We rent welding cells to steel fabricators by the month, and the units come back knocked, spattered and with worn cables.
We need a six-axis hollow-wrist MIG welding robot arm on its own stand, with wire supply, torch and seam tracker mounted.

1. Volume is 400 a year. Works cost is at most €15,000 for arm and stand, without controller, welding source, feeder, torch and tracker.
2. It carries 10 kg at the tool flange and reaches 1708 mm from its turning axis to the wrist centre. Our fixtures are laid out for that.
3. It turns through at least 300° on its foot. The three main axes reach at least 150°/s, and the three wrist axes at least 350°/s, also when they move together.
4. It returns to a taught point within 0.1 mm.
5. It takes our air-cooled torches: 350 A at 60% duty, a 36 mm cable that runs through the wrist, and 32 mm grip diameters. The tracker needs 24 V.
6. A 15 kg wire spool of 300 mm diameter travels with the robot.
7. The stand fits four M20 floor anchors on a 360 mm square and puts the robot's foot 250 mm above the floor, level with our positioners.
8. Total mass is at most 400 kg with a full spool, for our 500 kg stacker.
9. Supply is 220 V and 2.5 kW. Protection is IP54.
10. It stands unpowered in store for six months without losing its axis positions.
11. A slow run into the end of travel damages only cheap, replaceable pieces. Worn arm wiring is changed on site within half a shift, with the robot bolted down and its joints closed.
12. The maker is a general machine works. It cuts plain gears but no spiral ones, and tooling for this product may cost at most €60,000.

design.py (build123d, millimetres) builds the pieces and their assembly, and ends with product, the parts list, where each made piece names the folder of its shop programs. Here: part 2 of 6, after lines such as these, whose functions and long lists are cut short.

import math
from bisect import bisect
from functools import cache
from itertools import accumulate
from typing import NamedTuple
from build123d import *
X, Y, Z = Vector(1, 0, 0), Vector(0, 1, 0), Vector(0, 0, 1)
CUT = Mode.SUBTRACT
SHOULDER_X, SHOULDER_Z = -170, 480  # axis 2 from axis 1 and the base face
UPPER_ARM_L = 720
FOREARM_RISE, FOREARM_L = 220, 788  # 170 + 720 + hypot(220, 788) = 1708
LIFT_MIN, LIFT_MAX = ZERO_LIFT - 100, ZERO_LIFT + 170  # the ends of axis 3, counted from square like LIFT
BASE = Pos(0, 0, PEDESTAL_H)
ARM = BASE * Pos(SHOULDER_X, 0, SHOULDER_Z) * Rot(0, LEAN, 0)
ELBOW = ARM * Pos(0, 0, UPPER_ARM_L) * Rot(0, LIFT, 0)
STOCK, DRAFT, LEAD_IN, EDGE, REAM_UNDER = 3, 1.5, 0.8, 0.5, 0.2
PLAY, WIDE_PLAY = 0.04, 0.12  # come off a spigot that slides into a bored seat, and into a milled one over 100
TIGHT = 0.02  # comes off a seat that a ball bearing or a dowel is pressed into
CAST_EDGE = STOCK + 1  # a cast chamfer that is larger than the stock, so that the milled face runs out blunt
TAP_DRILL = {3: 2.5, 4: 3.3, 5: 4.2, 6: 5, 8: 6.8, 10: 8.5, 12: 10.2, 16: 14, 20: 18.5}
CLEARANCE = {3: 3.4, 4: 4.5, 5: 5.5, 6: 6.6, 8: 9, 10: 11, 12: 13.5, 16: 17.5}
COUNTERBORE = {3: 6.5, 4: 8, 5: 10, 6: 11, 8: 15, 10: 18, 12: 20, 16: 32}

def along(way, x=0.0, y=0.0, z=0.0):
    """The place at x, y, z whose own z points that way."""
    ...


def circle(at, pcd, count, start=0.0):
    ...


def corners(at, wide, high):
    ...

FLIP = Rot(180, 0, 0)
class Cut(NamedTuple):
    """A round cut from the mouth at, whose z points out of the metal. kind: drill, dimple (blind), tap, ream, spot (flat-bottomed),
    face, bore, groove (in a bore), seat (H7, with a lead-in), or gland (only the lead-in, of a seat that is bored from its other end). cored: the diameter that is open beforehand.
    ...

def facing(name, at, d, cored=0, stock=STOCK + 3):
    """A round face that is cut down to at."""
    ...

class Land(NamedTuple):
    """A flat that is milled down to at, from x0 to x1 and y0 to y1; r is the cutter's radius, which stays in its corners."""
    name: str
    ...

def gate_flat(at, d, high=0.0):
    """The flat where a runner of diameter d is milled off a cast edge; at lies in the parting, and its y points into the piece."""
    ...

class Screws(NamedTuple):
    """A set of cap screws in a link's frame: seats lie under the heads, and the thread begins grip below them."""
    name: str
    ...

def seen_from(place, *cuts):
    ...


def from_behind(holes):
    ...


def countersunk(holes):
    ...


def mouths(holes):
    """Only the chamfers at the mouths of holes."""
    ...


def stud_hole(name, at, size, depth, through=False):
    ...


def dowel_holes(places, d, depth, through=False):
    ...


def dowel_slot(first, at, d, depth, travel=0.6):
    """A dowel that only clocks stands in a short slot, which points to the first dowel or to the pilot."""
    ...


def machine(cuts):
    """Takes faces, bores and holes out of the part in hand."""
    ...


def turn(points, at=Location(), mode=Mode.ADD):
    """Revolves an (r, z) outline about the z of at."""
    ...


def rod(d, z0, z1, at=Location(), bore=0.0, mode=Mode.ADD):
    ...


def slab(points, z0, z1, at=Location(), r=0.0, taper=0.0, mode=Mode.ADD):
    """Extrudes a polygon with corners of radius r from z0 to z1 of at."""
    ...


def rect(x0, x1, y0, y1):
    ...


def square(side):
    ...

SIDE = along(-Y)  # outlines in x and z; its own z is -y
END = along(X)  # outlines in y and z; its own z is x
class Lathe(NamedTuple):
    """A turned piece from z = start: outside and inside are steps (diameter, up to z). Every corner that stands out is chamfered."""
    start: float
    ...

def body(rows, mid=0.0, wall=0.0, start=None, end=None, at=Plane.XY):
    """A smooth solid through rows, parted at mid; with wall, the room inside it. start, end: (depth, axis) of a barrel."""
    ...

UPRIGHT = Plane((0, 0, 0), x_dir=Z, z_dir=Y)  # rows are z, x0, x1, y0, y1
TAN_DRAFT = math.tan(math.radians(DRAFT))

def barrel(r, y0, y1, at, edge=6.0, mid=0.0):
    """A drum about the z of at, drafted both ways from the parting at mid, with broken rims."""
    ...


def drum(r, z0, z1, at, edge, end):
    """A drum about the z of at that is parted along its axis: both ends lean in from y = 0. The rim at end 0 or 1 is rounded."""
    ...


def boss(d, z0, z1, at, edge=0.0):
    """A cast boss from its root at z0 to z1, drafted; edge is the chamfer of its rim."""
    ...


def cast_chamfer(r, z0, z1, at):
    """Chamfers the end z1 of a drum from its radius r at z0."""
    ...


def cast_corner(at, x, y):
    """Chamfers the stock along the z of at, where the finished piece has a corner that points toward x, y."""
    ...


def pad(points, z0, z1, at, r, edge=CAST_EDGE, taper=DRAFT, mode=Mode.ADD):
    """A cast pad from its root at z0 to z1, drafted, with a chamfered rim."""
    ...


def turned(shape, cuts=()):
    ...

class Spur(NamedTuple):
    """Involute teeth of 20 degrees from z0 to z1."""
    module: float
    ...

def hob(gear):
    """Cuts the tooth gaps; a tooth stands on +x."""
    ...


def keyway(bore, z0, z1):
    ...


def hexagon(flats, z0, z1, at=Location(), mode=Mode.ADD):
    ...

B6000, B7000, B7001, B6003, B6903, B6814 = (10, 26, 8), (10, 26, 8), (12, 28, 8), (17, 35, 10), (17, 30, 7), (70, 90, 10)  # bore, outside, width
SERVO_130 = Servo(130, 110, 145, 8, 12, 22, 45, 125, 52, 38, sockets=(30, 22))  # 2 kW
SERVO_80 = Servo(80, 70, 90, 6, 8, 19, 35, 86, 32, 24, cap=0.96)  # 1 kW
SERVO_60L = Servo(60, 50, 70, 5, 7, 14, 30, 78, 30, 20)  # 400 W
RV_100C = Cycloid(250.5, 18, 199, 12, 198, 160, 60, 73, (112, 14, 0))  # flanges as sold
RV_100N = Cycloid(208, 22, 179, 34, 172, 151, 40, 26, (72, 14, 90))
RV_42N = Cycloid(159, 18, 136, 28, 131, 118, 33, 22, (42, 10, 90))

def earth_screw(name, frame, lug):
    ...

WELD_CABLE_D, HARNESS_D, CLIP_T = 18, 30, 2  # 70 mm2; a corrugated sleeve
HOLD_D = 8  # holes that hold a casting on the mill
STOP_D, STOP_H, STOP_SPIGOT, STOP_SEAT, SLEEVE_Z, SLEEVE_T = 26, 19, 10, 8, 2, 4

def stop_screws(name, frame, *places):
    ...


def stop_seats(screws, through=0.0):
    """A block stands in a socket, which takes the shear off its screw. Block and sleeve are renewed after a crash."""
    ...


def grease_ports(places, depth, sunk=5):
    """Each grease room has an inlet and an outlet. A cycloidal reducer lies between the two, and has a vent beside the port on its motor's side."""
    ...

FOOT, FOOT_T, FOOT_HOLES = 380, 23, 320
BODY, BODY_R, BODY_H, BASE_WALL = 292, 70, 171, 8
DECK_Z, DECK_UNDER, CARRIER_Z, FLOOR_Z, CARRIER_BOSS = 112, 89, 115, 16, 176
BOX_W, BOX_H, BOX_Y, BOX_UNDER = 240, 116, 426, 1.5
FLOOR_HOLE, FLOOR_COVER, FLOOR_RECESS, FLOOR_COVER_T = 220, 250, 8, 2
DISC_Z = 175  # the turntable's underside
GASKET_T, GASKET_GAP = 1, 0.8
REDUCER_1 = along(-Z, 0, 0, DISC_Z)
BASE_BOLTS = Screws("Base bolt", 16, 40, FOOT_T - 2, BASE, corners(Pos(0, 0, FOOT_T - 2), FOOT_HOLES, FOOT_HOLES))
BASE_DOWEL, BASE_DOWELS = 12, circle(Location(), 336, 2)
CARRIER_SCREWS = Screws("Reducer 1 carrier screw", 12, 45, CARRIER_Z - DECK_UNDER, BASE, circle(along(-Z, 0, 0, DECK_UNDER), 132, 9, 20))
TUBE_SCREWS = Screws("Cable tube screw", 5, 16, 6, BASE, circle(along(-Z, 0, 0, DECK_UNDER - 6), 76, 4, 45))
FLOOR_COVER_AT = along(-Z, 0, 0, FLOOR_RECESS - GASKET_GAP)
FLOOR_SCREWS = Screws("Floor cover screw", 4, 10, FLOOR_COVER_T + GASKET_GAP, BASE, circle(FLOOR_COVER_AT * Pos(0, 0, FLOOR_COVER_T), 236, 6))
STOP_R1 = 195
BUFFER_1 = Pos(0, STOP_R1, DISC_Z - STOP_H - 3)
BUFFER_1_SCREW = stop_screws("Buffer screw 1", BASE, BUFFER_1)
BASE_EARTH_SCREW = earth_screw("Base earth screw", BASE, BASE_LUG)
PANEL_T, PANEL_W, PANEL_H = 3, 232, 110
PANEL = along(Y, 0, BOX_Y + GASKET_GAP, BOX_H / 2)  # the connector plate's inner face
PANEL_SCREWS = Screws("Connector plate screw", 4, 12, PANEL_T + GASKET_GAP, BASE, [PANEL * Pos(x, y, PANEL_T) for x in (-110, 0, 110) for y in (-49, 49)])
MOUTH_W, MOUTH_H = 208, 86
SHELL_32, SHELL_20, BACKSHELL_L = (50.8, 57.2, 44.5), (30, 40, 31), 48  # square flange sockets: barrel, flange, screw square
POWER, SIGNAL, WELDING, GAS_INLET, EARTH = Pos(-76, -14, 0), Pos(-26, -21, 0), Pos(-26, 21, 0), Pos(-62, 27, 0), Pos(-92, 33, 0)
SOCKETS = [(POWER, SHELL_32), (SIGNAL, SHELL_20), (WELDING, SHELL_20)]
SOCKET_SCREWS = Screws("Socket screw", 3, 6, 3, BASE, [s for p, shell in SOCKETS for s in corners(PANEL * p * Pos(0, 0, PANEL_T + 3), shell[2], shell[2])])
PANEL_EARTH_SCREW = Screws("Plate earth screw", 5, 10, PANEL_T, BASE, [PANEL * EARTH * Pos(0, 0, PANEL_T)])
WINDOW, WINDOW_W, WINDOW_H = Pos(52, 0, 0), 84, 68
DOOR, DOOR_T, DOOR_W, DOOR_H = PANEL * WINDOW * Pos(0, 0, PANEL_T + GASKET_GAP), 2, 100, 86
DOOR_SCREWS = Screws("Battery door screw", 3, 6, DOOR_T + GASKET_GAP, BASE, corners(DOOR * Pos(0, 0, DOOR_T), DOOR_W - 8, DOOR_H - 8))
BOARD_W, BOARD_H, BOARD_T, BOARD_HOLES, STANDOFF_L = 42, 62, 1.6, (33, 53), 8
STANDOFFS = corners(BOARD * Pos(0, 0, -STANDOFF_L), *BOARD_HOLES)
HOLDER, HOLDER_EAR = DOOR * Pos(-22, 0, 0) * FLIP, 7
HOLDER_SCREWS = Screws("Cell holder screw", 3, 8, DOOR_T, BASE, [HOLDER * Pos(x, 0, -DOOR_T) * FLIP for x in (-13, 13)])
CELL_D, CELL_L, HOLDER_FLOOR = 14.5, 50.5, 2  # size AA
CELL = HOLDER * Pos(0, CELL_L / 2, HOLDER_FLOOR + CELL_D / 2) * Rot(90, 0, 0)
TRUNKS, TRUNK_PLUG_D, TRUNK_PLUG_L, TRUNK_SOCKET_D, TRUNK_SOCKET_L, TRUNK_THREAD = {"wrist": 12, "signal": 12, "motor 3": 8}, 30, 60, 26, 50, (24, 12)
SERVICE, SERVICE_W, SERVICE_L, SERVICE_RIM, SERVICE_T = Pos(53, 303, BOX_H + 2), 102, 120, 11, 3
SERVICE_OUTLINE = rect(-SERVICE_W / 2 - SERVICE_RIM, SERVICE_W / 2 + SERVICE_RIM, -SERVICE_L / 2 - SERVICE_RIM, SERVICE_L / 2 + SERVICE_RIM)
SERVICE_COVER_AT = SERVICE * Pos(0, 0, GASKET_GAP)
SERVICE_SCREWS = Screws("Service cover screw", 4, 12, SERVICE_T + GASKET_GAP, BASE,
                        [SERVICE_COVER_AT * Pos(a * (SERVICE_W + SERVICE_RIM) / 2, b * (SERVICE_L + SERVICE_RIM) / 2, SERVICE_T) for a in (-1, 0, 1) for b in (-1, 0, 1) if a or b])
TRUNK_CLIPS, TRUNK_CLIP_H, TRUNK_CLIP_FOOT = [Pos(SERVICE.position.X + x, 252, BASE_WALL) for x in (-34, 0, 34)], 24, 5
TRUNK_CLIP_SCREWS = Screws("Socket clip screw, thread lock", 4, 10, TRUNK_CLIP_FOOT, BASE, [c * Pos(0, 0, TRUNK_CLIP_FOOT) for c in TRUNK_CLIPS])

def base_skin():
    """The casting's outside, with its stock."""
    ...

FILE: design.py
@cache
def base_room():
    with BuildPart() as room:
        with BuildPart() as hollow:
            slab(square(BODY - 2 * BASE_WALL - 2), FLOOR_Z, DECK_UNDER + 3, r=BODY_R - BASE_WALL, taper=DRAFT)
            fillet(hollow.edges().group_by(Axis.Z)[-1], 6)
        slab(rect(BASE_WALL - BOX_W / 2, BOX_W / 2 - BASE_WALL, FLOOR_Z, DECK_UNDER + 3), -BOX_Y + 18, -100, SIDE, r=8)
        slab(rect(BASE_WALL - BOX_W / 2, BOX_W / 2 - BASE_WALL, BASE_WALL, 60), -BOX_Y + 18, -FOOT / 2, SIDE, r=8)
        slab(rect(BASE_WALL - BOX_W / 2, BOX_W / 2 - BASE_WALL, 60, BOX_H - BASE_WALL), -BOX_Y + 18, -STOP_R1 - 25, SIDE, r=8)
        slab(rect(-MOUTH_W / 2, MOUTH_W / 2, -MOUTH_H / 2, MOUTH_H / 2), -25, 20, PANEL, r=8)
        turn([(0, DECK_UNDER - STOCK), (CARRIER_BOSS / 2 - 8, DECK_UNDER - STOCK), (CARRIER_BOSS / 2 + 6, DECK_UNDER + 4), (0, DECK_UNDER + 4)], mode=CUT)
        turn([(0, -40), (FLOOR_HOLE / 2 - 2, -40), (FLOOR_HOLE / 2, -STOCK), (FLOOR_HOLE / 2, FLOOR_Z + 1), (0, FLOOR_Z + 1)])
        turn([(0, 70), (TUBE_CORE / 2, 70), (TUBE_CORE / 2, CARRIER_Z + 6), (TUBE_CORE / 2 - 1, CARRIER_Z + 35), (0, CARRIER_Z + 35)])
    return room.part


TUBE_D, TUBE_BORE, TUBE_CORE, TUBE_TOP = 60, 56, 54, 232
LIFTING_EYES = corners(Pos(0, 0, FOOT_T - 2), 342, 232)  # four M12 eye bolts, DIN 580, 54 across, turn 6 clear of the wall and of the base bolts
LIFTING_CUTS = [*countersunk([Cut("Lifting eye", "spot", p * Pos(0, 0, 2), 32, 2) for p in LIFTING_EYES]), *mouths([stud_hole("Lifting eye thread", p, 12, 4) for p in LIFTING_EYES]),
                *from_behind([stud_hole("Lifting eye", p * Pos(0, 0, 2), 12, FOOT_T, through=True) for p in LIFTING_EYES])]
# Grease that has crossed reducer 1 gathers under its carrier, and leaves by a channel between two screws and a gallery in the deck
OUTLET_1, CHANNEL_1_Z, CHANNEL_1_X = along(X, BODY / 2 - 4.5, 0, (DECK_Z + DECK_UNDER + STOCK) / 2), 97, (48, 74)
OUTLET_1_CUTS = [Cut("Grease recess", "bore", Pos(0, 0, CARRIER_Z), 108, 3, TUBE_CORE), Land("Grease channel", Pos(0, 0, CHANNEL_1_Z), *CHANNEL_1_X, -6, 6, r=5, depth=CARRIER_Z + 3 + STOCK - CHANNEL_1_Z),
                 Land("Grease plug flat", Pos(OUTLET_1.position - Z * 10), 0, 22, -18, 18, depth=BODY_H + 10 - OUTLET_1.position.Z)]
GALLERY_1 = [Cut("Grease gallery", "dimple", OUTLET_1, TAP_DRILL[8], OUTLET_1.position.X - CHANNEL_1_X[1] + 4), stud_hole("Grease plug", OUTLET_1, 8, 10)]
BASE_GATE = along(-Z, FOOT / 2 - 1, 0, BOX_UNDER) * Rot(0, 0, 90)  # a flat where the runner is milled off
BASE_HOLDS = [Cut("Holding hole", "drill", p, HOLD_D, DECK_Z - DECK_UNDER) for p in circle(Pos(0, 0, DECK_Z), 200, 4, 45)]
TUBE_SEAT = Cut("Cable tube seat", "seat", along(-Z, 0, 0, DECK_UNDER), TUBE_D, CARRIER_Z - DECK_UNDER + 1, TUBE_CORE, cord=1.5)
BASE_CUTS = [
    Land("Foot", FLIP, -FOOT / 2 - 15, FOOT / 2 + 15, -FOOT / 2 - 15, FOOT / 2 + 15, r=40, depth=STOCK),
    Cut("Floor cover recess", "bore", FLIP, FLOOR_COVER + 2, FLOOR_RECESS, FLOOR_HOLE),
    facing("Carrier screw seat", along(-Z, 0, 0, DECK_UNDER), CARRIER_BOSS + 4, TUBE_CORE, STOCK),
    *FLOOR_SCREWS.tapped(through=FLOOR_Z - FLOOR_RECESS), *TUBE_SCREWS.tapped(), *LIFTING_CUTS, *from_behind(TRUNK_CLIP_SCREWS.tapped(through=BASE_WALL - BOX_UNDER)),
    *dowel_holes([BASE_DOWELS[0] * FLIP], BASE_DOWEL, FOOT_T, True), dowel_slot(*[p * FLIP for p in BASE_DOWELS], BASE_DOWEL, 18, 1.2),
    facing("Carrier boss", Pos(0, 0, CARRIER_Z + 3), CARRIER_BOSS + 6, TUBE_CORE, STOCK),
    Cut("Carrier seat", "seat", Pos(0, 0, CARRIER_Z + 3), RV_100C.output_d, 3, TUBE_CORE),
    TUBE_SEAT, *BASE_EARTH_SCREW.tapped(), *CARRIER_SCREWS.clear(), *BASE_BOLTS.sunk(2), *from_behind(BASE_BOLTS.clear(-2)),
    facing("Stop boss", BUFFER_1, 62, stock=STOCK), *stop_seats(BUFFER_1_SCREW), *OUTLET_1_CUTS,
    Land("Service cover pad", SERVICE, -SERVICE_W / 2 - 17, SERVICE_W / 2 + 17, -SERVICE_L / 2 - 17, SERVICE_L / 2 + 17, depth=STOCK),
    Land("Service window", SERVICE * Pos(0, 0, -12), -SERVICE_W / 2, SERVICE_W / 2, -SERVICE_L / 2, SERVICE_L / 2, depth=12), *SERVICE_SCREWS.tapped(through=12),
    gate_flat(BASE_GATE, 26), *[Land("Connector face", along(Y, 0, BOX_Y, BOX_H / 2) * Rot(90, 0, 0) * side * Pos(0, 0, -1), -BOX_W / 2 - 16, BOX_W / 2 + 16, 0, 20.2, depth=BOX_H / 2 + 1) for side in (Location(), Rot(0, 180, 0))]]


def make_base():
    with BuildPart() as base:
        add(base_skin())
        add(base_room(), mode=CUT)
        machine(BASE_CUTS + BASE_HOLDS + GALLERY_1 + PANEL_SCREWS.tapped())
    return base.part


def cover_plate(d, t, place, screws):
    with BuildPart() as cover:
        rod(d, 0, t)
        machine(seen_from(place, screws.clear()))
    return cover.part


def make_floor_cover():
    return cover_plate(FLOOR_COVER, FLOOR_COVER_T, FLOOR_COVER_AT, FLOOR_SCREWS)


FLOOR_GASKET_AT, SERVICE_GASKET_AT = (cover * Pos(0, 0, -(GASKET_T + GASKET_GAP) / 2) for cover in (FLOOR_COVER_AT, SERVICE_COVER_AT))


def make_floor_gasket():
    with BuildPart() as gasket:
        rod(FLOOR_COVER, 0, GASKET_T, bore=FLOOR_HOLE)
        machine(seen_from(FLOOR_GASKET_AT, FLOOR_SCREWS.clear(through=FLOOR_COVER_T + GASKET_T)))
    return gasket.part


def make_service_cover():
    with BuildPart() as cover:
        slab(SERVICE_OUTLINE, 0, SERVICE_T, r=6)
        machine(seen_from(SERVICE_COVER_AT, SERVICE_SCREWS.clear()))
    return cover.part


def make_service_gasket():
    with BuildPart() as gasket:
        slab(SERVICE_OUTLINE, 0, GASKET_T, r=6)
        slab(rect(-SERVICE_W / 2, SERVICE_W / 2, -SERVICE_L / 2, SERVICE_L / 2), 0, GASKET_T, r=10, mode=CUT)
        machine(seen_from(SERVICE_GASKET_AT, SERVICE_SCREWS.clear(through=SERVICE_T + GASKET_T)))
    return gasket.part


def make_trunk_plug():
    d, long = TRUNK_THREAD
    return turned(Lathe(0, [(TRUNK_PLUG_D, 18), (24, TRUNK_PLUG_L - 10), (18, TRUNK_PLUG_L)], edge=1), [Cut("Socket", "spot", FLIP, d, long)])


def make_trunk_socket():
    with BuildPart() as socket:
        turn(Lathe(0, [TRUNK_THREAD, (TRUNK_SOCKET_D, TRUNK_SOCKET_L - 8), (18, TRUNK_SOCKET_L)]).outline)
        rod(20, 0, 10, mode=CUT)
        slab(rect(8, 11, -1, 1), 0, 10)  # the key
    return socket.part


def make_socket_clip():
    """A pipe clip, whose two arms reach 0.5 over the socket on each side."""
    eye, mouth = along(Y, 0, 0, TRUNK_CLIP_H), TRUNK_SOCKET_D / 2 - 0.5
    with BuildPart() as clip:
        slab(rect(-8, 8, -8, 8), 0, TRUNK_CLIP_H - 10)
        rod(TRUNK_SOCKET_D + 4, -8, 8, eye)
        rod(TRUNK_SOCKET_D, -8, 8, eye, mode=CUT)
        slab([(-mouth, 0), (mouth, 0), (mouth, -4.5), (mouth + 4, -16), (-mouth - 4, -16), (-mouth, -4.5)], -8, 8, eye, mode=CUT)
        rod(COUNTERBORE[4], TRUNK_CLIP_FOOT, TRUNK_CLIP_H, mode=CUT)
        rod(CLEARANCE[4], 0, TRUNK_CLIP_FOOT, mode=CUT)
    return clip.part


CABLE_TUBE = Lathe(DECK_UNDER - 6, [(90, DECK_UNDER), (TUBE_D - PLAY, TUBE_TOP)], [(TUBE_BORE, TUBE_TOP)], edge=0.6)
CABLE_TUBE_CUTS = TUBE_SCREWS.clear()


def make_cable_tube():
    return turned(CABLE_TUBE, CABLE_TUBE_CUTS)


def make_tube_guard():
    """A bush that is pushed into either end of the tube, with a flared mouth on which the cables slide."""
    grip, rim = TUBE_BORE / 2 + 0.2, TUBE_D / 2 - 0.2
    bore = TUBE_BORE / 2 - 1.5
    with BuildPart() as guard:
        turn([(bore, -14), (grip - 0.6, -14), (grip, -12), (grip, 0), (rim, 0), (rim, 4), (bore + 2, 3.6), (bore + 0.6, 2), (bore, -1)])
    return guard.part


PANEL_TAPS = seen_from(PANEL, SOCKET_SCREWS.tapped(through=PANEL_T), DOOR_SCREWS.tapped(through=PANEL_T))


def make_connector_plate():
    with BuildPart() as plate:
        slab(rect(-PANEL_W / 2, PANEL_W / 2, -PANEL_H / 2, PANEL_H / 2), 0, PANEL_T, r=5)
        for place, shell in SOCKETS:
            rod(shell[0] + 0.5, 0, PANEL_T, place, mode=CUT)
        rod(12.5, 0, PANEL_T, GAS_INLET, mode=CUT)
        slab(rect(-WINDOW_W / 2, WINDOW_W / 2, -WINDOW_H / 2, WINDOW_H / 2), 0, PANEL_T, WINDOW, r=3, mode=CUT)
        machine(seen_from(PANEL, PANEL_SCREWS.clear(), PANEL_EARTH_SCREW.clear()) + PANEL_TAPS)
    return plate.part


def make_connector_gasket():
    with BuildPart() as gasket:
        slab(rect(-PANEL_W / 2, PANEL_W / 2, -PANEL_H / 2, PANEL_H / 2), 0, GASKET_T, r=5)
        slab(rect(-MOUTH_W / 2, MOUTH_W / 2, -MOUTH_H / 2, MOUTH_H / 2), 0, GASKET_T, r=8, mode=CUT)
        machine(seen_from(PANEL * Pos(0, 0, -GASKET_GAP), PANEL_SCREWS.clear()))
    return gasket.part


DOOR_GASKET_AT = DOOR * Pos(0, 0, -(GASKET_T + GASKET_GAP) / 2)


def make_door_gasket():
    with BuildPart() as gasket:
        slab(rect(-DOOR_W / 2, DOOR_W / 2, -DOOR_H / 2, DOOR_H / 2), 0, GASKET_T, r=4)
        slab(rect(-WINDOW_W / 2, WINDOW_W / 2, -WINDOW_H / 2, WINDOW_H / 2), 0, GASKET_T, r=3, mode=CUT)
        machine(seen_from(DOOR_GASKET_AT, DOOR_SCREWS.clear(through=DOOR_T + GASKET_T)))
    return gasket.part


def make_battery_door():
    with BuildPart() as door:
        slab(rect(-DOOR_W / 2, DOOR_W / 2, -DOOR_H / 2, DOOR_H / 2), 0, DOOR_T, r=4)
        machine(seen_from(DOOR, DOOR_SCREWS.clear(), HOLDER_SCREWS.clear(), [Cut("Standoff", "drill", s * FLIP, 4.2, DOOR_T) for s in STANDOFFS]))
    return door.part


def make_encoder_battery_board():
    with BuildPart() as board:
        slab(rect(-BOARD_W / 2, BOARD_W / 2, -BOARD_H / 2, BOARD_H / 2), 0, BOARD_T)
        with Locations((0, 0, BOARD_T)), GridLocations(*BOARD_HOLES, 2, 2):
            Hole(1.6)
    return board.part


HOLDER_TAPS = [c._replace(depth=HOLDER_EAR, through=True) for c in seen_from(HOLDER, HOLDER_SCREWS.tapped())]


def make_cell_holder():
    with BuildPart() as holder:
        slab(rect(-9, 9, -29, 29), 0, HOLDER_FLOOR + 10, r=2)
        slab(rect(-17, 17, -5, 5), 0, HOLDER_EAR, r=3)
        rod(CELL_D, 0, CELL_L, HOLDER.inverse() * CELL, mode=CUT)
        machine(HOLDER_TAPS)
    return holder.part


@cache
def make_panel_socket(d, side, screws):
    """A keyed flange socket. Its terminals lie in an insulating backshell, out of a finger's reach, whose gland grips the cables against twist and pull."""
    with BuildPart() as socket:
        slab(square(side), 0, 3, r=4)
        turn(Lathe(-BACKSHELL_L, [(d - 6, 12 - BACKSHELL_L), (d - 2, -12), (d, 22)], edge=1).outline)
        hexagon(0.84 * d, 2 - BACKSHELL_L, 11 - BACKSHELL_L)
        rod(d - 4, 8, 22, mode=CUT)
        slab(rect(d / 2 - 4, d / 2 - 1, -1.5, 1.5), 8, 21)
        machine([Cut("", "drill", p, CLEARANCE[3], 3) for p in corners(Pos(0, 0, 3), screws, screws)])
    return socket.part


def make_gas_fitting():
    with BuildPart() as fitting:
        hexagon(17, 0, 6)
        turn(Lathe(-28, [(10, -16), (12, 6), (9, 24)], [(6.1, -12), (5, 24)]).outline)
        rod(5, 0, 6, mode=CUT)
    return fitting.part


# ======== Turntable (frame BASE) ========
DISC_D, DISC_TOP, DOME_TOP, GEAR_ROOF, DISC_DRAFT = 366, 193, 228, 213, 1.1
NECK = [(184, -172, 40, -134, 134, 2.2), (204, -166, 20, -114, 108, 2.4), (232, -168, -28, -84, 74, 3), (270, -186, -42, -64, 55, 3.6), (330, -216, -48, -54, 51, 4), (400, -256, -72, -46, 51, 4), (450, -268, -80, -42, 50, 4)]
NECK_WALL, CORE_HOLES = 8, [(along(-Y, -142, 0, 258), 34), (along(Y, -112, 0, 285), 56)]
SHOULDER = along(Y, SHOULDER_X, 0, SHOULDER_Z)  # its own z is the robot's y
DRUM_R, DRUM_Y, MOTOR_2_Y, REDUCER_2_Y = 115, 70, -65, 35
CENTRE_GEAR, PINION_1 = Spur(2, 78, 0, 16, 0.06), Spur(2, 24, 33, 53, 0.06)
MOTOR_1_X, MOTOR_1_Z, CENTRE_GEAR_Z = CENTRE_GEAR.pitch_r + PINION_1.pitch_r, 246, 195
MOTOR_1 = along(-Z, MOTOR_1_X, 0, MOTOR_1_Z)
STATOR_1 = MOTOR_1 * Rot(0, 0, 90)  # its plugs lie behind the spool bracket
MOTOR_2 = SHOULDER * Pos(0, 0, MOTOR_2_Y) * Rot(0, 0, 90)
REDUCER_2 = SHOULDER * Pos(0, 0, REDUCER_2_Y)
CENTRE_GEAR_AT = Pos(0, 0, CENTRE_GEAR_Z) * Rot(0, 0, 180 / CENTRE_GEAR.teeth)
CASE_1_SCREWS = Screws("Reducer 1 case screw", 10, 35, RV_100C.flange_t, BASE, circle(REDUCER_1 * Pos(0, 0, RV_100C.flange_t), 233, 8, 22.5))
CASE_2_SCREWS = Screws("Reducer 2 case screw", 8, 35, RV_100N.flange_t, BASE, circle(REDUCER_2 * Pos(0, 0, RV_100N.flange_t), 194, 16, 11.25))
CENTRE_SCREWS = Screws("Centre gear screw", 5, 16, 10, BASE, circle(CENTRE_GEAR_AT * Pos(0, 0, 10), 92, 6))
CENTRE_PILOT, INPUT_1_BORE, CENTRE_BEARING_Z = 76, TUBE_D + 4, CENTRE_GEAR_Z + CENTRE_GEAR.z1 + 1
SEAL_1, SEAL_1_Z = (TUBE_D, 75, 8), CENTRE_BEARING_Z + B6814[2] + 0.5
MOTOR_1_SCREWS = SERVO_130.screws("Motor 1 screw", 25, BASE, MOTOR_1)
MOTOR_2_SCREWS = SERVO_130.screws("Motor 2 screw", 25, BASE, MOTOR_2)
INPUT_2_REACH = 95
INPUT_2_SCREW = Screws("Input gear 2 screw", 6, 60, INPUT_2_REACH - SERVO_130.shaft_l, BASE, [MOTOR_2 * Pos(0, 0, INPUT_2_REACH)])
PINION_1_SCREW = stud_hole("Set screw", along(-X, -20, 0, 22), 6, 10, through=True)

STOP_R2, STOP_ANGLE_2, STOP_Y, LUG_TOP = 135, 20, 54, 199  # the block stands 20 degrees ahead of the upper arm
STOP_1 = along(-Z, -STOP_R1, 0, DISC_Z)
BUFFERS_2 = [SHOULDER * Rot(0, 0, -90 - a) * Pos(STOP_R2, 0, STOP_Y) for a in (STOP_ANGLE_2 + 150 + 15, STOP_ANGLE_2 - 85 - 15)]
STOP_1_SCREW = stop_screws("Stop screw 1", BASE, STOP_1)
BUFFER_2_SCREWS = stop_screws("Buffer screw 2", BASE, *BUFFERS_2)
SPOOL_PAD_Y, BRACKET_T = -138, 8
BRACKET_SCREWS = Screws("Spool bracket screw", 10, 25, BRACKET_T, BASE, [along(-Y, x, SPOOL_PAD_Y - BRACKET_T, z) for x, z in ((-14, 210), (52, 210), (96, 210), (52, 232), (96, 232))])
BLOCK_POCKET, BLOCK_POCKET_DEEP = (60, 92, 195, 227), 104  # cored from the gear room into the spool bracket's block, which would freeze last if it were solid
TURNTABLE_HOLDS = [Cut("Holding hole", "drill", Pos(x, y, DISC_TOP + 0.5 - abs(y) * math.tan(math.radians(DISC_DRAFT))), HOLD_D, DISC_TOP - DISC_Z + STOCK, edge=1.2)
                   for x, y in ((120, -120), (120, 120), (-60, 160))]
CLAMP_POST, POST_L = Pos(-20, 98, DOME_TOP - 6), 80  # it holds the harness between axes 1 and 2
POST_CLIPS = [CLAMP_POST * Pos(0, 0, POST_L + k * CLIP_T) * Rot(0, 0, 180 * k) for k in (0, 1)]
POST_SCREW = Screws("Clamp post screw", 6, 16, 2 * CLIP_T, BASE, [CLAMP_POST * Pos(0, 0, POST_L + 2 * CLIP_T)])
NECK_PADS = [SIDE * Pos(x, z) * Rot(0, 0, 30) for x, z in ((-248, 385), (-221, 338))]
MOTOR_1_SEAT = Cut("Motor 1 seat", "seat", MOTOR_1 * FLIP, SERVO_130.pilot, 7, 104, cord=2)
# An input gear has no bearing but its motor's, so the seats of motors 2 and 3 are bored from the reducer's side, in line with the reducer's own
GEAR_WALL_2_Y = -40
REDUCER_2_SEAT = Cut("Reducer 2 seat", "seat", REDUCER_2, RV_100N.pilot_d, RV_100N.pilot_l + 1, 173)
MOTOR_2_SEAT = Cut("Motor 2 seat", "seat", SHOULDER * Pos(0, 0, GEAR_WALL_2_Y), SERVO_130.pilot, GEAR_WALL_2_Y - MOTOR_2_Y + STOCK + 1, 104)
MOTOR_2_GLAND = Cut("Motor 2 seat", "gland", MOTOR_2 * FLIP, SERVO_130.pilot, 7, cord=2)
# A rubber disc in the turntable closes the cable tube. The welding cable passes through its centre, and the rest stand round it: diameter, angle
TUBE_CABLES = {"gas": (6, 15), "feeder": (8, 48), "earth": (4, 78), "wrist": (TRUNKS["wrist"], 114), "motor 3": (TRUNKS["motor 3"], 156), "signal": (TRUNKS["signal"], 198),
               "power 2": (9, 241), "encoder 2": (6, 276), "encoder 1": (6, 306), "power 1": (9, 340), "welding": (WELD_CABLE_D, 114)}
TUBE_WAYS = {name: Rot(0, 0, angle) * Pos(0 if name == "welding" else 19.5, 0, 0) for name, (_, angle) in TUBE_CABLES.items()}
TUBE_PASSAGE, TUBE_SEAL_T, TUBE_SEAL_GRIP, SLIT = TUBE_D + 2, 6, 0.5, 0.2
TUBE_SEAL_GROOVE = Cut("Tube seal groove", "groove", along(-Z, 0, 0, TUBE_TOP + 6), 67, 5, TUBE_PASSAGE)
PLUGS_1, PLUGS_2 = [Pos(6, y, DOME_TOP - 5) for y in (-70, 70)], [along(-Y, SHOULDER_X, -54, SHOULDER_Z + z) for z in (-85, 85)]


@cache
def turntable_skin():
    with BuildPart() as skin:
        under, r = DISC_Z - 2, DISC_D / 2
        dome = DOME_TOP - DISC_TOP
        turn([(0, -40), (r + 9, -40), (r + 9, -1), (140, 1), (132, 7), (126, dome - 10), (117, dome - 3), (15, dome + 1), (0, dome + 1)], Pos(0, 0, DISC_TOP) * Rot(-DISC_DRAFT, 0, 0) * Rot(0, 0, -90))
        rod(DISC_D, 150, 250, Rot(0, 0, -90), mode=Mode.INTERSECT)
        fillet(max(skin.edges(), key=lambda e: e.length * (e.center().Z > DISC_Z)), 3)
        turn([(r - 9, -8), (r + 1, 2), (r + 1, -8)], Pos(0, 0, DISC_Z) * Rot(0, 0, -90), CUT)  # the lower rim's chamfer
        slab([(0, under - 4), (r + 5, under - 0.5), (r + 5, 250), (0, 250)], -r - 1, r + 1, END, mode=Mode.INTERSECT)
        add(skin.part, rotation=(0, 0, 180))
        with BuildPart():
            for way in (1, -1):
                slab(rect(-STOP_R1 - 26, -160, under - 2, LUG_TOP), 0, way * 28, SIDE, r=3, taper=3)
            pad([(-STOP_R1 - 22, -23), (-150, -27), (-150, 27), (-STOP_R1 - 22, 23)], LUG_TOP + 1, under - 3, Location(), r=22, edge=CAST_EDGE + 2, taper=0, mode=Mode.INTERSECT)
        for way in (1, -1):
            for place in NECK_PADS:
                slab(rect(-4, 6, -7, 7), 0, way * 20, place, r=2, taper=DRAFT)
            pad(rect(-48, 48, GEAR_ROOF, MOTOR_1_Z + 5), 0, way * 50, SIDE, r=6, edge=2)
            pad(rect(MOTOR_1_X - 72, MOTOR_1_X + 72, DISC_TOP - 12, MOTOR_1_Z + 5), 0, way * 70, SIDE, r=9)
        add(body(NECK, at=UPRIGHT))
        barrel(DRUM_R, -48, DRUM_Y + STOCK, SHOULDER, edge=5)
        barrel(100, -57, 10, SHOULDER, edge=4)
        pad(square(148), 0, MOTOR_2_Y - STOCK, SHOULDER, r=26)
        slab(rect(36, 114, DISC_TOP - 11, MOTOR_1_Z + 2), 60, STOCK - SPOOL_PAD_Y, SIDE, r=8, taper=DRAFT)
        slab(rect(-34, 50, DISC_TOP - 11, DOME_TOP - 4), 40, STOCK - SPOOL_PAD_Y, SIDE, r=8, taper=DRAFT)
        for buffer in BUFFERS_2:
            boss(40, -STOP_Y, STOCK, buffer, CAST_EDGE)
            slab(rect(-36, 0, -22, 22), -STOP_Y, 0, buffer, taper=DRAFT)
        slab(rect(-36, 23, -22, 22), -STOP_Y, -STOP_Y - 14, BUFFERS_2[1], r=12, taper=8)
    return skin.part


@cache
def turntable_rooms():
    with BuildPart() as gears:
        turn([(0, DISC_Z - 40), (96, DISC_Z - 40), (96, DISC_Z + 9), (85, DISC_Z + 9), (85, GEAR_ROOF - 6), (82, GEAR_ROOF - STOCK), (29, GEAR_ROOF - STOCK),
              (29, MOTOR_1_Z - 1), (36, MOTOR_1_Z + 6), (36, MOTOR_1_Z + 28), (0, MOTOR_1_Z + 28)])
        rod(104, 205, MOTOR_1_Z + 35, Pos(MOTOR_1_X, 0, 0))
        slab(rect(*BLOCK_POCKET), 30, BLOCK_POCKET_DEEP, SIDE, r=10, taper=DRAFT)
    with BuildPart() as shoulder:
        turn([(0, -105), (50, -105), (52, -68), (52, GEAR_WALL_2_Y), (91, GEAR_WALL_2_Y), (96, GEAR_WALL_2_Y + 5), (96, 4), (86.5, 8), (86.5, REDUCER_2_Y + STOCK), (103, REDUCER_2_Y + STOCK), (103, DRUM_Y + STOCK), (101, 110), (0, 110)], SHOULDER)
    with BuildPart() as neck:
        add(body(NECK[1:-1], wall=NECK_WALL, at=UPRIGHT))
        slab(rect(-300, 100, -200, 200), 180, DOME_TOP + 8, mode=CUT)
        rod(2 * DRUM_R + 4, -90, 90, SHOULDER, mode=CUT)
        for buffer in BUFFERS_2[:1]:
            rod(46, -36, 0, buffer, mode=CUT)
        for place, d in CORE_HOLES:
            turn([(0, 0), (d / 2 + 1, 0), (d / 2 - 1, 105), (0, 105)], place)
    return [gears.part, shoulder.part, neck.part]


TURNTABLE_CUTS = [
    Land("Underside", REDUCER_1, -STOP_R1 - 35, DISC_D / 2 + 15, -DISC_D / 2 - 15, DISC_D / 2 + 15, r=40),
    Cut("Reducer 1 seat", "seat", REDUCER_1, RV_100C.pilot_d, RV_100C.pilot_l + 0.5, 170),
    facing("Gear room roof", along(-Z, 0, 0, GEAR_ROOF), 168, 58, STOCK + 4),
    Cut("Centre bearing seat", "seat", along(-Z, 0, 0, GEAR_ROOF), B6814[1], SEAL_1_Z - GEAR_ROOF, 58), Cut("Seal seat", "seat", along(-Z, 0, 0, SEAL_1_Z), *SEAL_1[1:], 58),
    Cut("Tube passage", "bore", along(-Z, 0, 0, SEAL_1_Z + SEAL_1[2]), TUBE_PASSAGE, 24, 58), TUBE_SEAL_GROOVE,
    *CASE_1_SCREWS.tapped(), *stop_seats(STOP_1_SCREW, through=LUG_TOP - DISC_Z - STOP_SPIGOT),
    Land("Motor 1 pad", Pos(MOTOR_1_X, 0, MOTOR_1_Z), -78, 78, -76, 76),
    MOTOR_1_SEAT, Cut("Pinion room", "bore", Pos(MOTOR_1_X, 0, 205), 60, 15),
    *MOTOR_1_SCREWS.tapped(), *grease_ports(PLUGS_1, DOME_TOP - 5 - GEAR_ROOF),
    Cut("Clamp post", "spot", CLAMP_POST * Pos(0, 0, 5), 16, 5), stud_hole("Clamp post", CLAMP_POST, 6, 14),
    facing("Drum face", SHOULDER * Pos(0, 0, DRUM_Y), 2 * DRUM_R + 4, 206, STOCK),
    Cut("Reducer 2 recess", "bore", SHOULDER * Pos(0, 0, DRUM_Y), RV_100N.flange_d + 4, DRUM_Y - REDUCER_2_Y, 173),
    REDUCER_2_SEAT, MOTOR_2_SEAT, *CASE_2_SCREWS.tapped(),
    *[facing("Stop boss", b, 42, stock=STOCK) for b in BUFFERS_2], *stop_seats(BUFFER_2_SCREWS),
    facing("Motor 2 pad", MOTOR_2 * FLIP, 196, 104, STOCK), MOTOR_2_GLAND,
    *MOTOR_2_SCREWS.tapped(), *grease_ports(PLUGS_2, 18),
    Land("Spool bracket pad", along(-Y, 0, SPOOL_PAD_Y, 0), -48, 128, DISC_TOP + 2, MOTOR_1_Z + 14, depth=STOCK), *BRACKET_SCREWS.tapped()]


def make_turntable():
    with BuildPart() as turntable:
        add(turntable_skin())
        add(turntable_rooms(), mode=CUT)
        machine(TURNTABLE_CUTS + TURNTABLE_HOLDS)
    return turntable.part


TUBE_SEAL_AT = Pos(0, 0, TUBE_SEAL_GROOVE.at.position.Z - (TUBE_SEAL_T - TUBE_SEAL_GROOVE.depth) / 2)


def make_tube_seal():
    """Each cable is laid into its hole through a slit, and can twist there on silicone grease. The tongues between the slits are tucked into the groove
    one by one. It squeezes them by a sixth, and is 0.8 smaller than the disc, which presses the slits shut."""
    with BuildPart() as seal:
        with BuildSketch():
            Circle(TUBE_SEAL_GROOVE.d / 2 + 0.4)
            for name, (d, _) in TUBE_CABLES.items():
                with Locations(TUBE_WAYS[name]):
                    Circle((d - TUBE_SEAL_GRIP) / 2, mode=CUT)
                    Rectangle(TUBE_SEAL_GROOVE.d, SLIT, align=(Align.MIN, Align.CENTER), mode=CUT)
        extrude(amount=TUBE_SEAL_T)
    return seal.part


CENTRE_HUB_END = CENTRE_BEARING_Z + B6814[2] - CENTRE_GEAR_Z
CENTRE_BLANK = Lathe(0, [(CENTRE_GEAR.tip_d, CENTRE_GEAR.z1), (75, CENTRE_HUB_END - B6814[2]), (B6814[0] + TIGHT / 2, CENTRE_HUB_END)], [(CENTRE_PILOT, 6.5), (INPUT_1_BORE, CENTRE_HUB_END)])
CENTRE_CUTS = seen_from(CENTRE_GEAR_AT, CENTRE_SCREWS.sunk(CENTRE_GEAR.z1 - CENTRE_SCREWS.grip), CENTRE_SCREWS.clear())
CENTRE_HOLDS = [Cut("Holding hole", "drill", at, CLEARANCE[6], CENTRE_GEAR.z1) for at in circle(Pos(0, 0, CENTRE_GEAR.z1), 126, 3, 30)]
PINION_1_BLANK = Lathe(12, [(40, PINION_1.z0), (PINION_1.tip_d, PINION_1.z1)], [(SERVO_130.shaft, PINION_1.z1)])


def spur_gear(blank, gear, cuts=(), keyed=True):
    with BuildPart() as piece:
        turn(blank.outline)
        hob(gear)
        if keyed:
            keyway(blank.inside[0][0], blank.start, blank.end)
        machine(cuts)
    return piece.part


def make_centre_gear():
    return spur_gear(CENTRE_BLANK, CENTRE_GEAR, CENTRE_CUTS + CENTRE_HOLDS, keyed=False)


def make_axis_1_pinion():
    return spur_gear(PINION_1_BLANK, PINION_1, [PINION_1_SCREW])

INPUT_1_TAPS = seen_from(REDUCER_1, CENTRE_SCREWS.tapped(through=7))


def make_reducer_1_input():
    top = DISC_Z - CENTRE_GEAR_Z
    return turned(Lathe(top - 6, [(CENTRE_PILOT - PLAY, top), (106, top + 7.5), (RV_100C.bore - 0.06, 30), (B6814[1], 40)], [(INPUT_1_BORE, 40)]), INPUT_1_TAPS)


# ======== Upper arm (frame ARM) ========
ARM_ROWS = [(-108, -108, 108, 78, 150, 5), (25, -108, 106, 78, 150, 5), (130, -100, 92, 78, 152, 4.5), (275, -86, 82, 80, 154, 4), (430, -78, 74, 82, 158, 4), (600, -78, 68, 82, 161, 4), (700, -78, 76, 80, 162, 4.5), (798, -78, 78, 80, 162, 5)]
ARM_ENDS = dict(mid=118, start=(108, "z"), end=(78, "z"), at=UPRIGHT)
ARM_WALL, OUTPUT_Y, HUB_SEAT_Y, HUB_COVER_T = 6, 75, 95, 3
HUB_2, HUB_3 = along(Y), along(Y, 0, 0, UPPER_ARM_L)
HUBS = [(HUB_2, 204, 148, 176, 151), (HUB_3, 144, 100, 128, 163)]  # place, inner boss, opening, cover, the cover's y
OUTPUT_2_SCREWS = Screws("Reducer 2 output screw", 10, 35, HUB_SEAT_Y - OUTPUT_Y, ARM, circle(HUB_2 * Pos(0, 0, HUB_SEAT_Y), 112, 12, 15))
OUTPUT_3_SCREWS = Screws("Reducer 3 output screw", 10, 35, HUB_SEAT_Y - OUTPUT_Y, ARM, circle(HUB_3 * Pos(0, 0, HUB_SEAT_Y), 76, 9, 10))
HUB_DOWEL, HUB_DOWELS = 8, [HUB_2 * Pos(0, -36, OUTPUT_Y), HUB_3 * Pos(0, -20, OUTPUT_Y)]
# Grease that has crossed reducers 2 and 3 gathers in a recess of the hub, and leaves by a plug under the hub's cover. The plug's tap hole first holds the casting on the mill
RELIEF_D, HUB_HOLDS = 26, [Cut("Holding hole", "drill", hub[0] * Pos(0, 0, OUTPUT_Y + 6) * FLIP, TAP_DRILL[8], HUB_SEAT_Y + STOCK - OUTPUT_Y - 6) for hub in HUBS]
HUB_OUTLETS = [hub[0] * Pos(0, 0, HUB_SEAT_Y + 1) for hub in HUBS]
HUB_PORTS = grease_ports(HUB_OUTLETS, HUB_SEAT_Y + 1 - OUTPUT_Y - 6, sunk=STOCK - 1)
ARM_GATE = along(-Y, 0, ARM_ENDS["mid"], ARM_ROWS[0][0] + 2.5)  # a flat where the runner is milled off
HUB_COVERS = [place * Pos(0, 0, y) for place, _, _, _, y in HUBS]
COVER_2_SCREWS, COVER_3_SCREWS = (Screws(name, 4, 10, HUB_COVER_T, ARM, circle(at * Pos(0, 0, HUB_COVER_T), hub[3] - 13, 6))
                                  for name, at, hub in zip(("Shoulder cover screw", "Elbow cover screw"), HUB_COVERS, HUBS))
STOP_R3, STOP_ANGLE_3, ARM_STOP_Y = 113, 33, 76
STOP_2 = HUB_2 * Rot(0, 0, -90 - STOP_ANGLE_2) * Pos(STOP_R2, 0, ARM_STOP_Y) * FLIP
BUFFER_3 = HUB_3 * Rot(0, 0, 90 + STOP_ANGLE_3) * Pos(STOP_R3, 0, ARM_STOP_Y) * FLIP
STOP_2_SCREWS = stop_screws("Stop screw 2", ARM, STOP_2, BUFFER_3)
ARM_LUG = HUB_2 * Pos(30, 0, HUB_SEAT_Y) * Rot(0, 0, -90)
ARM_EARTH_SCREW = earth_screw("Arm earth screw", ARM, ARM_LUG)
HARNESS_X, HARNESS_SLOTS, SLOT_W, SLOT_L = 8, (315, 545), 34, 120
CLIP_X, CLIP_Y, CLIP_WALL = 44, 161, 6.5  # the clips stand on cones that are cored from inside and left as cast, so that they freeze with the wall
WELD_CLIPS = [along(Y, CLIP_X, CLIP_Y, z) for z in (200, 380, 560)]
HARNESS_CLIPS = [along(Y, -25, CLIP_Y, 230), along(Y, -34, CLIP_Y + 2, 618) * Rot(0, 0, -20)]  # they hold the sleeve clear of the slots' edges
CLIPS = WELD_CLIPS + HARNESS_CLIPS
CLIP_SCREWS = Screws("Clip screw", 6, 10, CLIP_T, ARM, [c * Pos(0, 0, CLIP_T) for c in CLIPS])


@cache
def upper_arm_skin():
    with BuildPart() as skin:
        add(body(ARM_ROWS, **ARM_ENDS))
        for place, inner, _, cover, y in HUBS:
            boss(inner, 112, OUTPUT_Y - 3 - STOCK, place, CAST_EDGE)
            boss(cover + 3, 124, y + STOCK, place, CAST_EDGE)
        for place, *_ in HUBS:
            turn([(0, OUTPUT_Y - 6), (RELIEF_D / 2, OUTPUT_Y - 6), (RELIEF_D / 2 - 2, OUTPUT_Y + 6), (0, OUTPUT_Y + 6)], place, CUT)
        boss(40, -24, STOCK, STOP_2, CAST_EDGE)
        pad(rect(-23, 23, -20, 20), ARM_STOP_Y - ARM_ENDS["mid"], STOCK, along(-Y, *BUFFER_3.position), r=7)
        for place in CLIPS:
            boss(40, -18, 0, place, edge=9.5)
    return skin.part


@cache
def upper_arm_room():
    with BuildPart() as room:
        add(body(ARM_ROWS, wall=ARM_WALL, **ARM_ENDS))
        for place, _, opening, cover, y in HUBS:
            rod(opening + 8, 60, HUB_SEAT_Y + STOCK, place, mode=CUT)
            rod(cover + 2, y - 14, y + 10, place, mode=CUT)
            turn([(0, HUB_SEAT_Y + 10), (opening / 2, HUB_SEAT_Y + 10), (opening / 2, y + STOCK), (opening / 2 - 2, y + 35), (0, y + 35)], place)
        for place in (STOP_2, BUFFER_3):
            rod(36, -36, 0, place, mode=CUT)
        for place in CLIPS:
            boss(29, -20, -CLIP_WALL, place, edge=7)
        for z in HARNESS_SLOTS:
            slab(rect(-SLOT_W / 2 - 1, SLOT_W / 2 + 1, -SLOT_L / 2, SLOT_L / 2), 0, 60, along(Y, HARNESS_X, 125, z), r=16, taper=DRAFT)
    return room.part


UPPER_ARM_CUTS = [
    *[c for (place, inner, opening, cover, y), reducer in zip(HUBS, (RV_100N, RV_42N)) for c in (
        facing("Hub face", place * Pos(0, 0, OUTPUT_Y - 3) * FLIP, inner + 6, stock=STOCK),
        Cut("Reducer output seat", "seat", place * Pos(0, 0, OUTPUT_Y - 3) * FLIP, reducer.output_d, 3),
        Cut("Grease recess", "face", place * Pos(0, 0, OUTPUT_Y) * FLIP, sum(reducer.cranks[:2]) + 4, 2, RELIEF_D),
        facing("Cover face", place * Pos(0, 0, y), cover + 8, opening - 4, STOCK),
        facing("Screw seat", place * Pos(0, 0, HUB_SEAT_Y), opening - 6, stock=STOCK)._replace(island=RELIEF_D))],
    *OUTPUT_2_SCREWS.clear(), *OUTPUT_3_SCREWS.clear(), *[dowel_slot(hub[0], d * FLIP, HUB_DOWEL, 11) for hub, d in zip(HUBS, HUB_DOWELS)],
    *COVER_2_SCREWS.tapped(through=14), *COVER_3_SCREWS.tapped(through=14),
    facing("Stop boss", STOP_2, 46, stock=STOCK), facing("Stop lug", BUFFER_3, 60, stock=STOCK), *stop_seats(STOP_2_SCREWS), *ARM_EARTH_SCREW.tapped(),
    *CLIP_SCREWS.tapped(through=CLIP_WALL), gate_flat(ARM_GATE, 20, high=52)]


def make_upper_arm():
    with BuildPart() as arm:
        add(upper_arm_skin())
        add(upper_arm_room(), mode=CUT)
        machine(UPPER_ARM_CUTS + HUB_PORTS)
    return arm.part


def make_shoulder_cover():
    return cover_plate(HUBS[0][3], HUB_COVER_T, HUB_COVERS[0], COVER_2_SCREWS)


def make_elbow_cover():
    return cover_plate(HUBS[1][3], HUB_COVER_T, HUB_COVERS[1], COVER_3_SCREWS)


# ======== Elbow housing (frame ELBOW) and axis 4 ========
CUP_R, CUP_Y, REDUCER_3_Y = 93, -80, 42
MOTOR_3_Y, MOTOR_WALL_3 = -28, 14  # the hub of the input gear ends 2 short of the reducer
ROLL = along(X, 0, 0, FOREARM_RISE)  # its own z is the forearm's x
ROLL_R, ROLL_FRONT, ROLL_REAR = 100, -238, -110
BLEND_X, BLEND_R = -213, 16
BEARING_4, BEARING_4_X = (80, 165, 22, 124), -222
GEAR_FACE_Z, JUNCTION_Y, FEEDER_PAD_X = 72, -98, 100
MOTOR_3 = along(Y, 0, MOTOR_3_Y, 0) * Rot(0, 0, 180)
REDUCER_3 = along(Y, 0, REDUCER_3_Y, 0)
CASE_3_SCREWS = Screws("Reducer 3 case screw", 6, 30, RV_42N.flange_t, ELBOW, circle(REDUCER_3 * Pos(0, 0, RV_42N.flange_t), 147, 16, 11.25))
MOTOR_3_SCREWS = SERVO_80.screws("Motor 3 screw", 20, ELBOW, MOTOR_3)
INPUT_3_REACH = 72
INPUT_3_SCREW = Screws("Input gear 3 screw", 6, 50, INPUT_3_REACH - SERVO_80.shaft_l, ELBOW, [MOTOR_3 * Pos(0, 0, INPUT_3_REACH)])
STOP_LEAD_3 = 16  # degrees from a block's centre to the buffer's at either end of axis 3
STOPS_3 = [along(Y) * Rot(0, 0, 90 + STOP_ANGLE_3 - a) * Pos(STOP_R3, 0, STOP_Y) for a in (LIFT_MIN - STOP_LEAD_3, LIFT_MAX + STOP_LEAD_3)]
STOP_FOOT_3 = [(-22, -34), (8, -18), (8, 18), (-22, 34)]  # the upper stop's boss stands out of the web, and runs into it by a flared foot
STOP_3_SCREWS = stop_screws("Stop screw 3", ELBOW, *STOPS_3)
GEAR_WALL_3_Y = MOTOR_3_Y + MOTOR_WALL_3
REDUCER_3_SEAT = Cut("Reducer 3 seat", "seat", REDUCER_3, RV_42N.pilot_d, RV_42N.pilot_l + 2, 130)
MOTOR_3_SEAT = Cut("Motor 3 seat", "seat", along(Y, 0, GEAR_WALL_3_Y, 0), SERVO_80.pilot, MOTOR_WALL_3 + STOCK + 1, 64)
MOTOR_3_GLAND = Cut("Motor 3 seat", "gland", MOTOR_3 * FLIP, SERVO_80.pilot, 7, cord=1)

DRIVER_4, WHEEL_4 = Spur(1.5, 20, 19, 33), Spur(1.5, 30, 0, 14)
PINION_4_X, HYPOID_4_OFFSET, MOTOR_4_ANGLE, PLATE_4_T = -165, -28, -58, 12
PINION_4 = Pos(PINION_4_X, HYPOID_4_OFFSET, 0) * Rot(0, 0, MOTOR_4_ANGLE)  # its x points to the motor
MOTOR_4_AXIS = (PINION_4 * Pos(DRIVER_4.pitch_r + WHEEL_4.pitch_r, 0, GEAR_FACE_Z - PLATE_4_T)).position
MOTOR_4 = Pos(MOTOR_4_AXIS) * Rot(0, 0, -90)
ROTOR_4 = Pos(MOTOR_4_AXIS) * Rot(0, 0, MOTOR_4_ANGLE + 180 / DRIVER_4.teeth)
WHEEL_4_Z, CARTRIDGE_Z, CARTRIDGE_TOP, PINION_4_TIP = 79, 104, 148, 176
CARTRIDGE_SCREWS = Screws("Cartridge screw", 4, 16, 5, ELBOW, circle(PINION_4 * Pos(0, 0, CARTRIDGE_Z - 5) * FLIP, 47, 3, 60))
PLATE_4 = rect(-207, -112, -95, 12)
PLATE_4_SCREWS = Screws("Motor 4 plate screw", 5, 16, 6.5, ELBOW, [along(-Z, x, y, GEAR_FACE_Z - 6.5) for x, y in ((-199, -87), (-199, 4), (-120, 4), (-120, -18))])
PLATE_4_DOWELS = [Pos(-199, -66, GEAR_FACE_Z), Pos(-136, 4, GEAR_FACE_Z)]
MOTOR_4_SCREWS = SERVO_60L.screws("Motor 4 screw", 16, ELBOW, MOTOR_4)
DRIVER_4_SCREW = stud_hole("Set screw", along(-X, -13, 0, 13), 4, 7, through=True)
BEARING_4_SCREWS = Screws("Bearing 4 screw", 5, 45, 32, ELBOW, circle(ROLL * Pos(0, 0, ROLL_FRONT + 6) * FLIP, 148, 10))
REAR_SCREWS = Screws("Rear cover screw", 5, 16, 4.5, ELBOW, circle(ROLL * Pos(0, 0, ROLL_REAR + 4.5), 156, 6))
PLUGS_3, PLUGS_4 = [along(-Y, 0, MOTOR_3_Y, z) for z in (-49, 49)], [ROLL * Pos(0, z, ROLL_REAR + 10) for z in (-61, 61)]
SPUR_INLET, SPUR_OUTLET = along(Y, PINION_4_X, 20, 96), along(-Z, -184, -43, GEAR_FACE_Z - PLATE_4_T)  # above and below the spur gears of axis 4

BOX_T, BOX_R, BOX_DEEP, JUNCTION_W, JUNCTION_H = 1.5, 1.5, 46.5, 112, 134
JUNCTION = along(Y, -159, JUNCTION_Y - BOX_DEEP, 147)  # the box's outer face; its own y points down
SPACER_L = BOX_DEEP - BOX_T
SPACERS = corners(JUNCTION * Pos(0, -1.5, BOX_DEEP) * FLIP, 84, 115)
JUNCTION_SCREWS = Screws("Junction box screw", 4, 8, BOX_T, ELBOW, [s * Pos(0, 0, BOX_DEEP) for s in SPACERS])
# Under the box, which only keeps off spatter, a sealed block ends the three trunks and takes nine M12 plugs and motor 3's M17 power plug in two rows.
# A split frame below it and one behind it grip every cable, and stay on the housing when the box is taken off
TERMINAL, TERMINAL_H, PORT_ROWS, PORT_L, LEAD_PLUG_L, POWER_3_PLUG_L = along(-Y, 0, JUNCTION_Y, 0), 42, (11, 33), 10, 38, 50
BLOCK_LOW, BLOCK_SHELF, BLOCK_STEP, BLOCK_BACK, SLEEVE_X = 138, 148, 162, -170, -169
TERMINAL_OUTLINE = [(-199, BLOCK_LOW), (-140, BLOCK_LOW), (-140, BLOCK_SHELF), (-117, BLOCK_SHELF), (-117, BLOCK_STEP), (BLOCK_BACK, BLOCK_STEP), (BLOCK_BACK, 199), (-199, 199)]
TRUNK_PORTS = {name: along(-Z, x, JUNCTION_Y - row, BLOCK_LOW) for name, (x, row) in zip(TRUNKS, ((-172, 13), (-172, 29), (-160, 21)))}
TRACKER_PORTS, MOTOR_4_PORTS, (ENCODER_3_PORT, POWER_3_PORT) = ([along(-Z, x, JUNCTION_Y - row, z) for row in PORT_ROWS] for x, z in ((-190, BLOCK_LOW), (-148, BLOCK_LOW), (-128, BLOCK_SHELF)))
WRIST_PORTS = [along(X, BLOCK_BACK, JUNCTION_Y - row, z) for z in (171, 189) for row in PORT_ROWS]
LOWER_PORTS = [*TRACKER_PORTS, *MOTOR_4_PORTS, ENCODER_3_PORT]
PORT_THREADS = [*[(p, 12) for p in LOWER_PORTS + WRIST_PORTS], (POWER_3_PORT, 17)]
LEAD_D, POWER_3_D = 6, 7  # the leads of motors and sensors; motor 3's power lead
LOWER_FRAME, REAR_FRAME = (-196, -122, 83, 96), (-124, -110, 163, 201)
LOWER_WAYS = [*[(p, LEAD_D) for p in LOWER_PORTS], (POWER_3_PORT, POWER_3_D), *[(TRUNK_PORTS[name], d) for name, d in TRUNKS.items()]]
TERMINAL_SCREWS, LOWER_FRAME_SCREWS, REAR_FRAME_SCREWS = (Screws(name, 4, 45, TERMINAL_H - 5, ELBOW, [TERMINAL * Pos(x, z, TERMINAL_H - 5) for x, z in places]) for name, places in (
    ("Connector block screw", ((-189, 180), (-189, 160))), ("Lower frame screw", ((-182, 89.5), (-138, 89.5))), ("Rear frame screw", ((-117, 180), (-117, 196)))))
SHELF_T, SHELF_R, SHELF_Z, SHELF_Y, SHELF_END = 5, 5, 112, (-112, 40), 326
SHELF_SCREWS = Screws("Feeder bracket screw, thread lock", 8, 16, SHELF_T, ELBOW, [along(X, FEEDER_PAD_X + SHELF_T, y, z) for y in (-52, 18) for z in (42, 82)])


@cache
def elbow_skin():
    with BuildPart() as skin:
        barrel(CUP_R, CUP_Y, DRUM_Y + STOCK, along(Y), edge=4)
        cast_chamfer(CUP_R - DRUM_Y * TAN_DRAFT, DRUM_Y - 1.5, DRUM_Y + STOCK, along(Y))
        add(drum(ROLL_R, ROLL_FRONT - 5, ROLL_REAR + 5, ROLL * Rot(0, 0, 90), 13, 1))
        cast_chamfer(ROLL_R, ROLL_FRONT + 1, ROLL_FRONT - 5, ROLL)
        block = rect(-216, -107, GEAR_FACE_Z - 5, FOREARM_RISE - 2)
        web = [(-125, 74), (-60, 50), (FEEDER_PAD_X + 5, 20), (FEEDER_PAD_X + 5, 100), (-30, 102), (-125, 130)]
        with BuildPart():
            for side in (STOCK - JUNCTION_Y, -22):
                slab(block, 0, side, SIDE, r=9, taper=DRAFT)
            for y, way in ((JUNCTION_Y, -1), (22, 1)):
                cast_corner(END * Pos(y, GEAR_FACE_Z, -160), way, -1)
        with BuildPart():
            for side in (68, 1.5 - STOP_Y):
                slab(web, 0, side, SIDE, r=9, taper=DRAFT)
            cast_corner(Pos(FEEDER_PAD_X, STOP_Y - 1.5, 60), 1, 1)
        with BuildPart():  # the drum runs into the block's front by a blend
            for side in (STOCK - JUNCTION_Y, -22):
                slab(rect(BLEND_X - 2 * BLEND_R, -200, 90, FOREARM_RISE - 12), 0, side, SIDE, taper=DRAFT)
            rod(2 * (ROLL_R + BLEND_R - 1), BLEND_X - BLEND_R, -205, ROLL, mode=Mode.INTERSECT)
            with Locations(ROLL * Pos(0, 0, BLEND_X - BLEND_R)):
                Torus(ROLL_R + BLEND_R - 0.5, BLEND_R, mode=CUT)
        slab(rect(-190, -128, 102, 148), STOCK - JUNCTION_Y, 72, SIDE, r=12, taper=3, mode=CUT)
        for stop in STOPS_3:
            boss(40, -STOP_Y, STOCK, stop, CAST_EDGE)
        slab(STOP_FOOT_3, -STOP_Y, -1.5, STOPS_3[1], taper=DRAFT)
    return skin.part
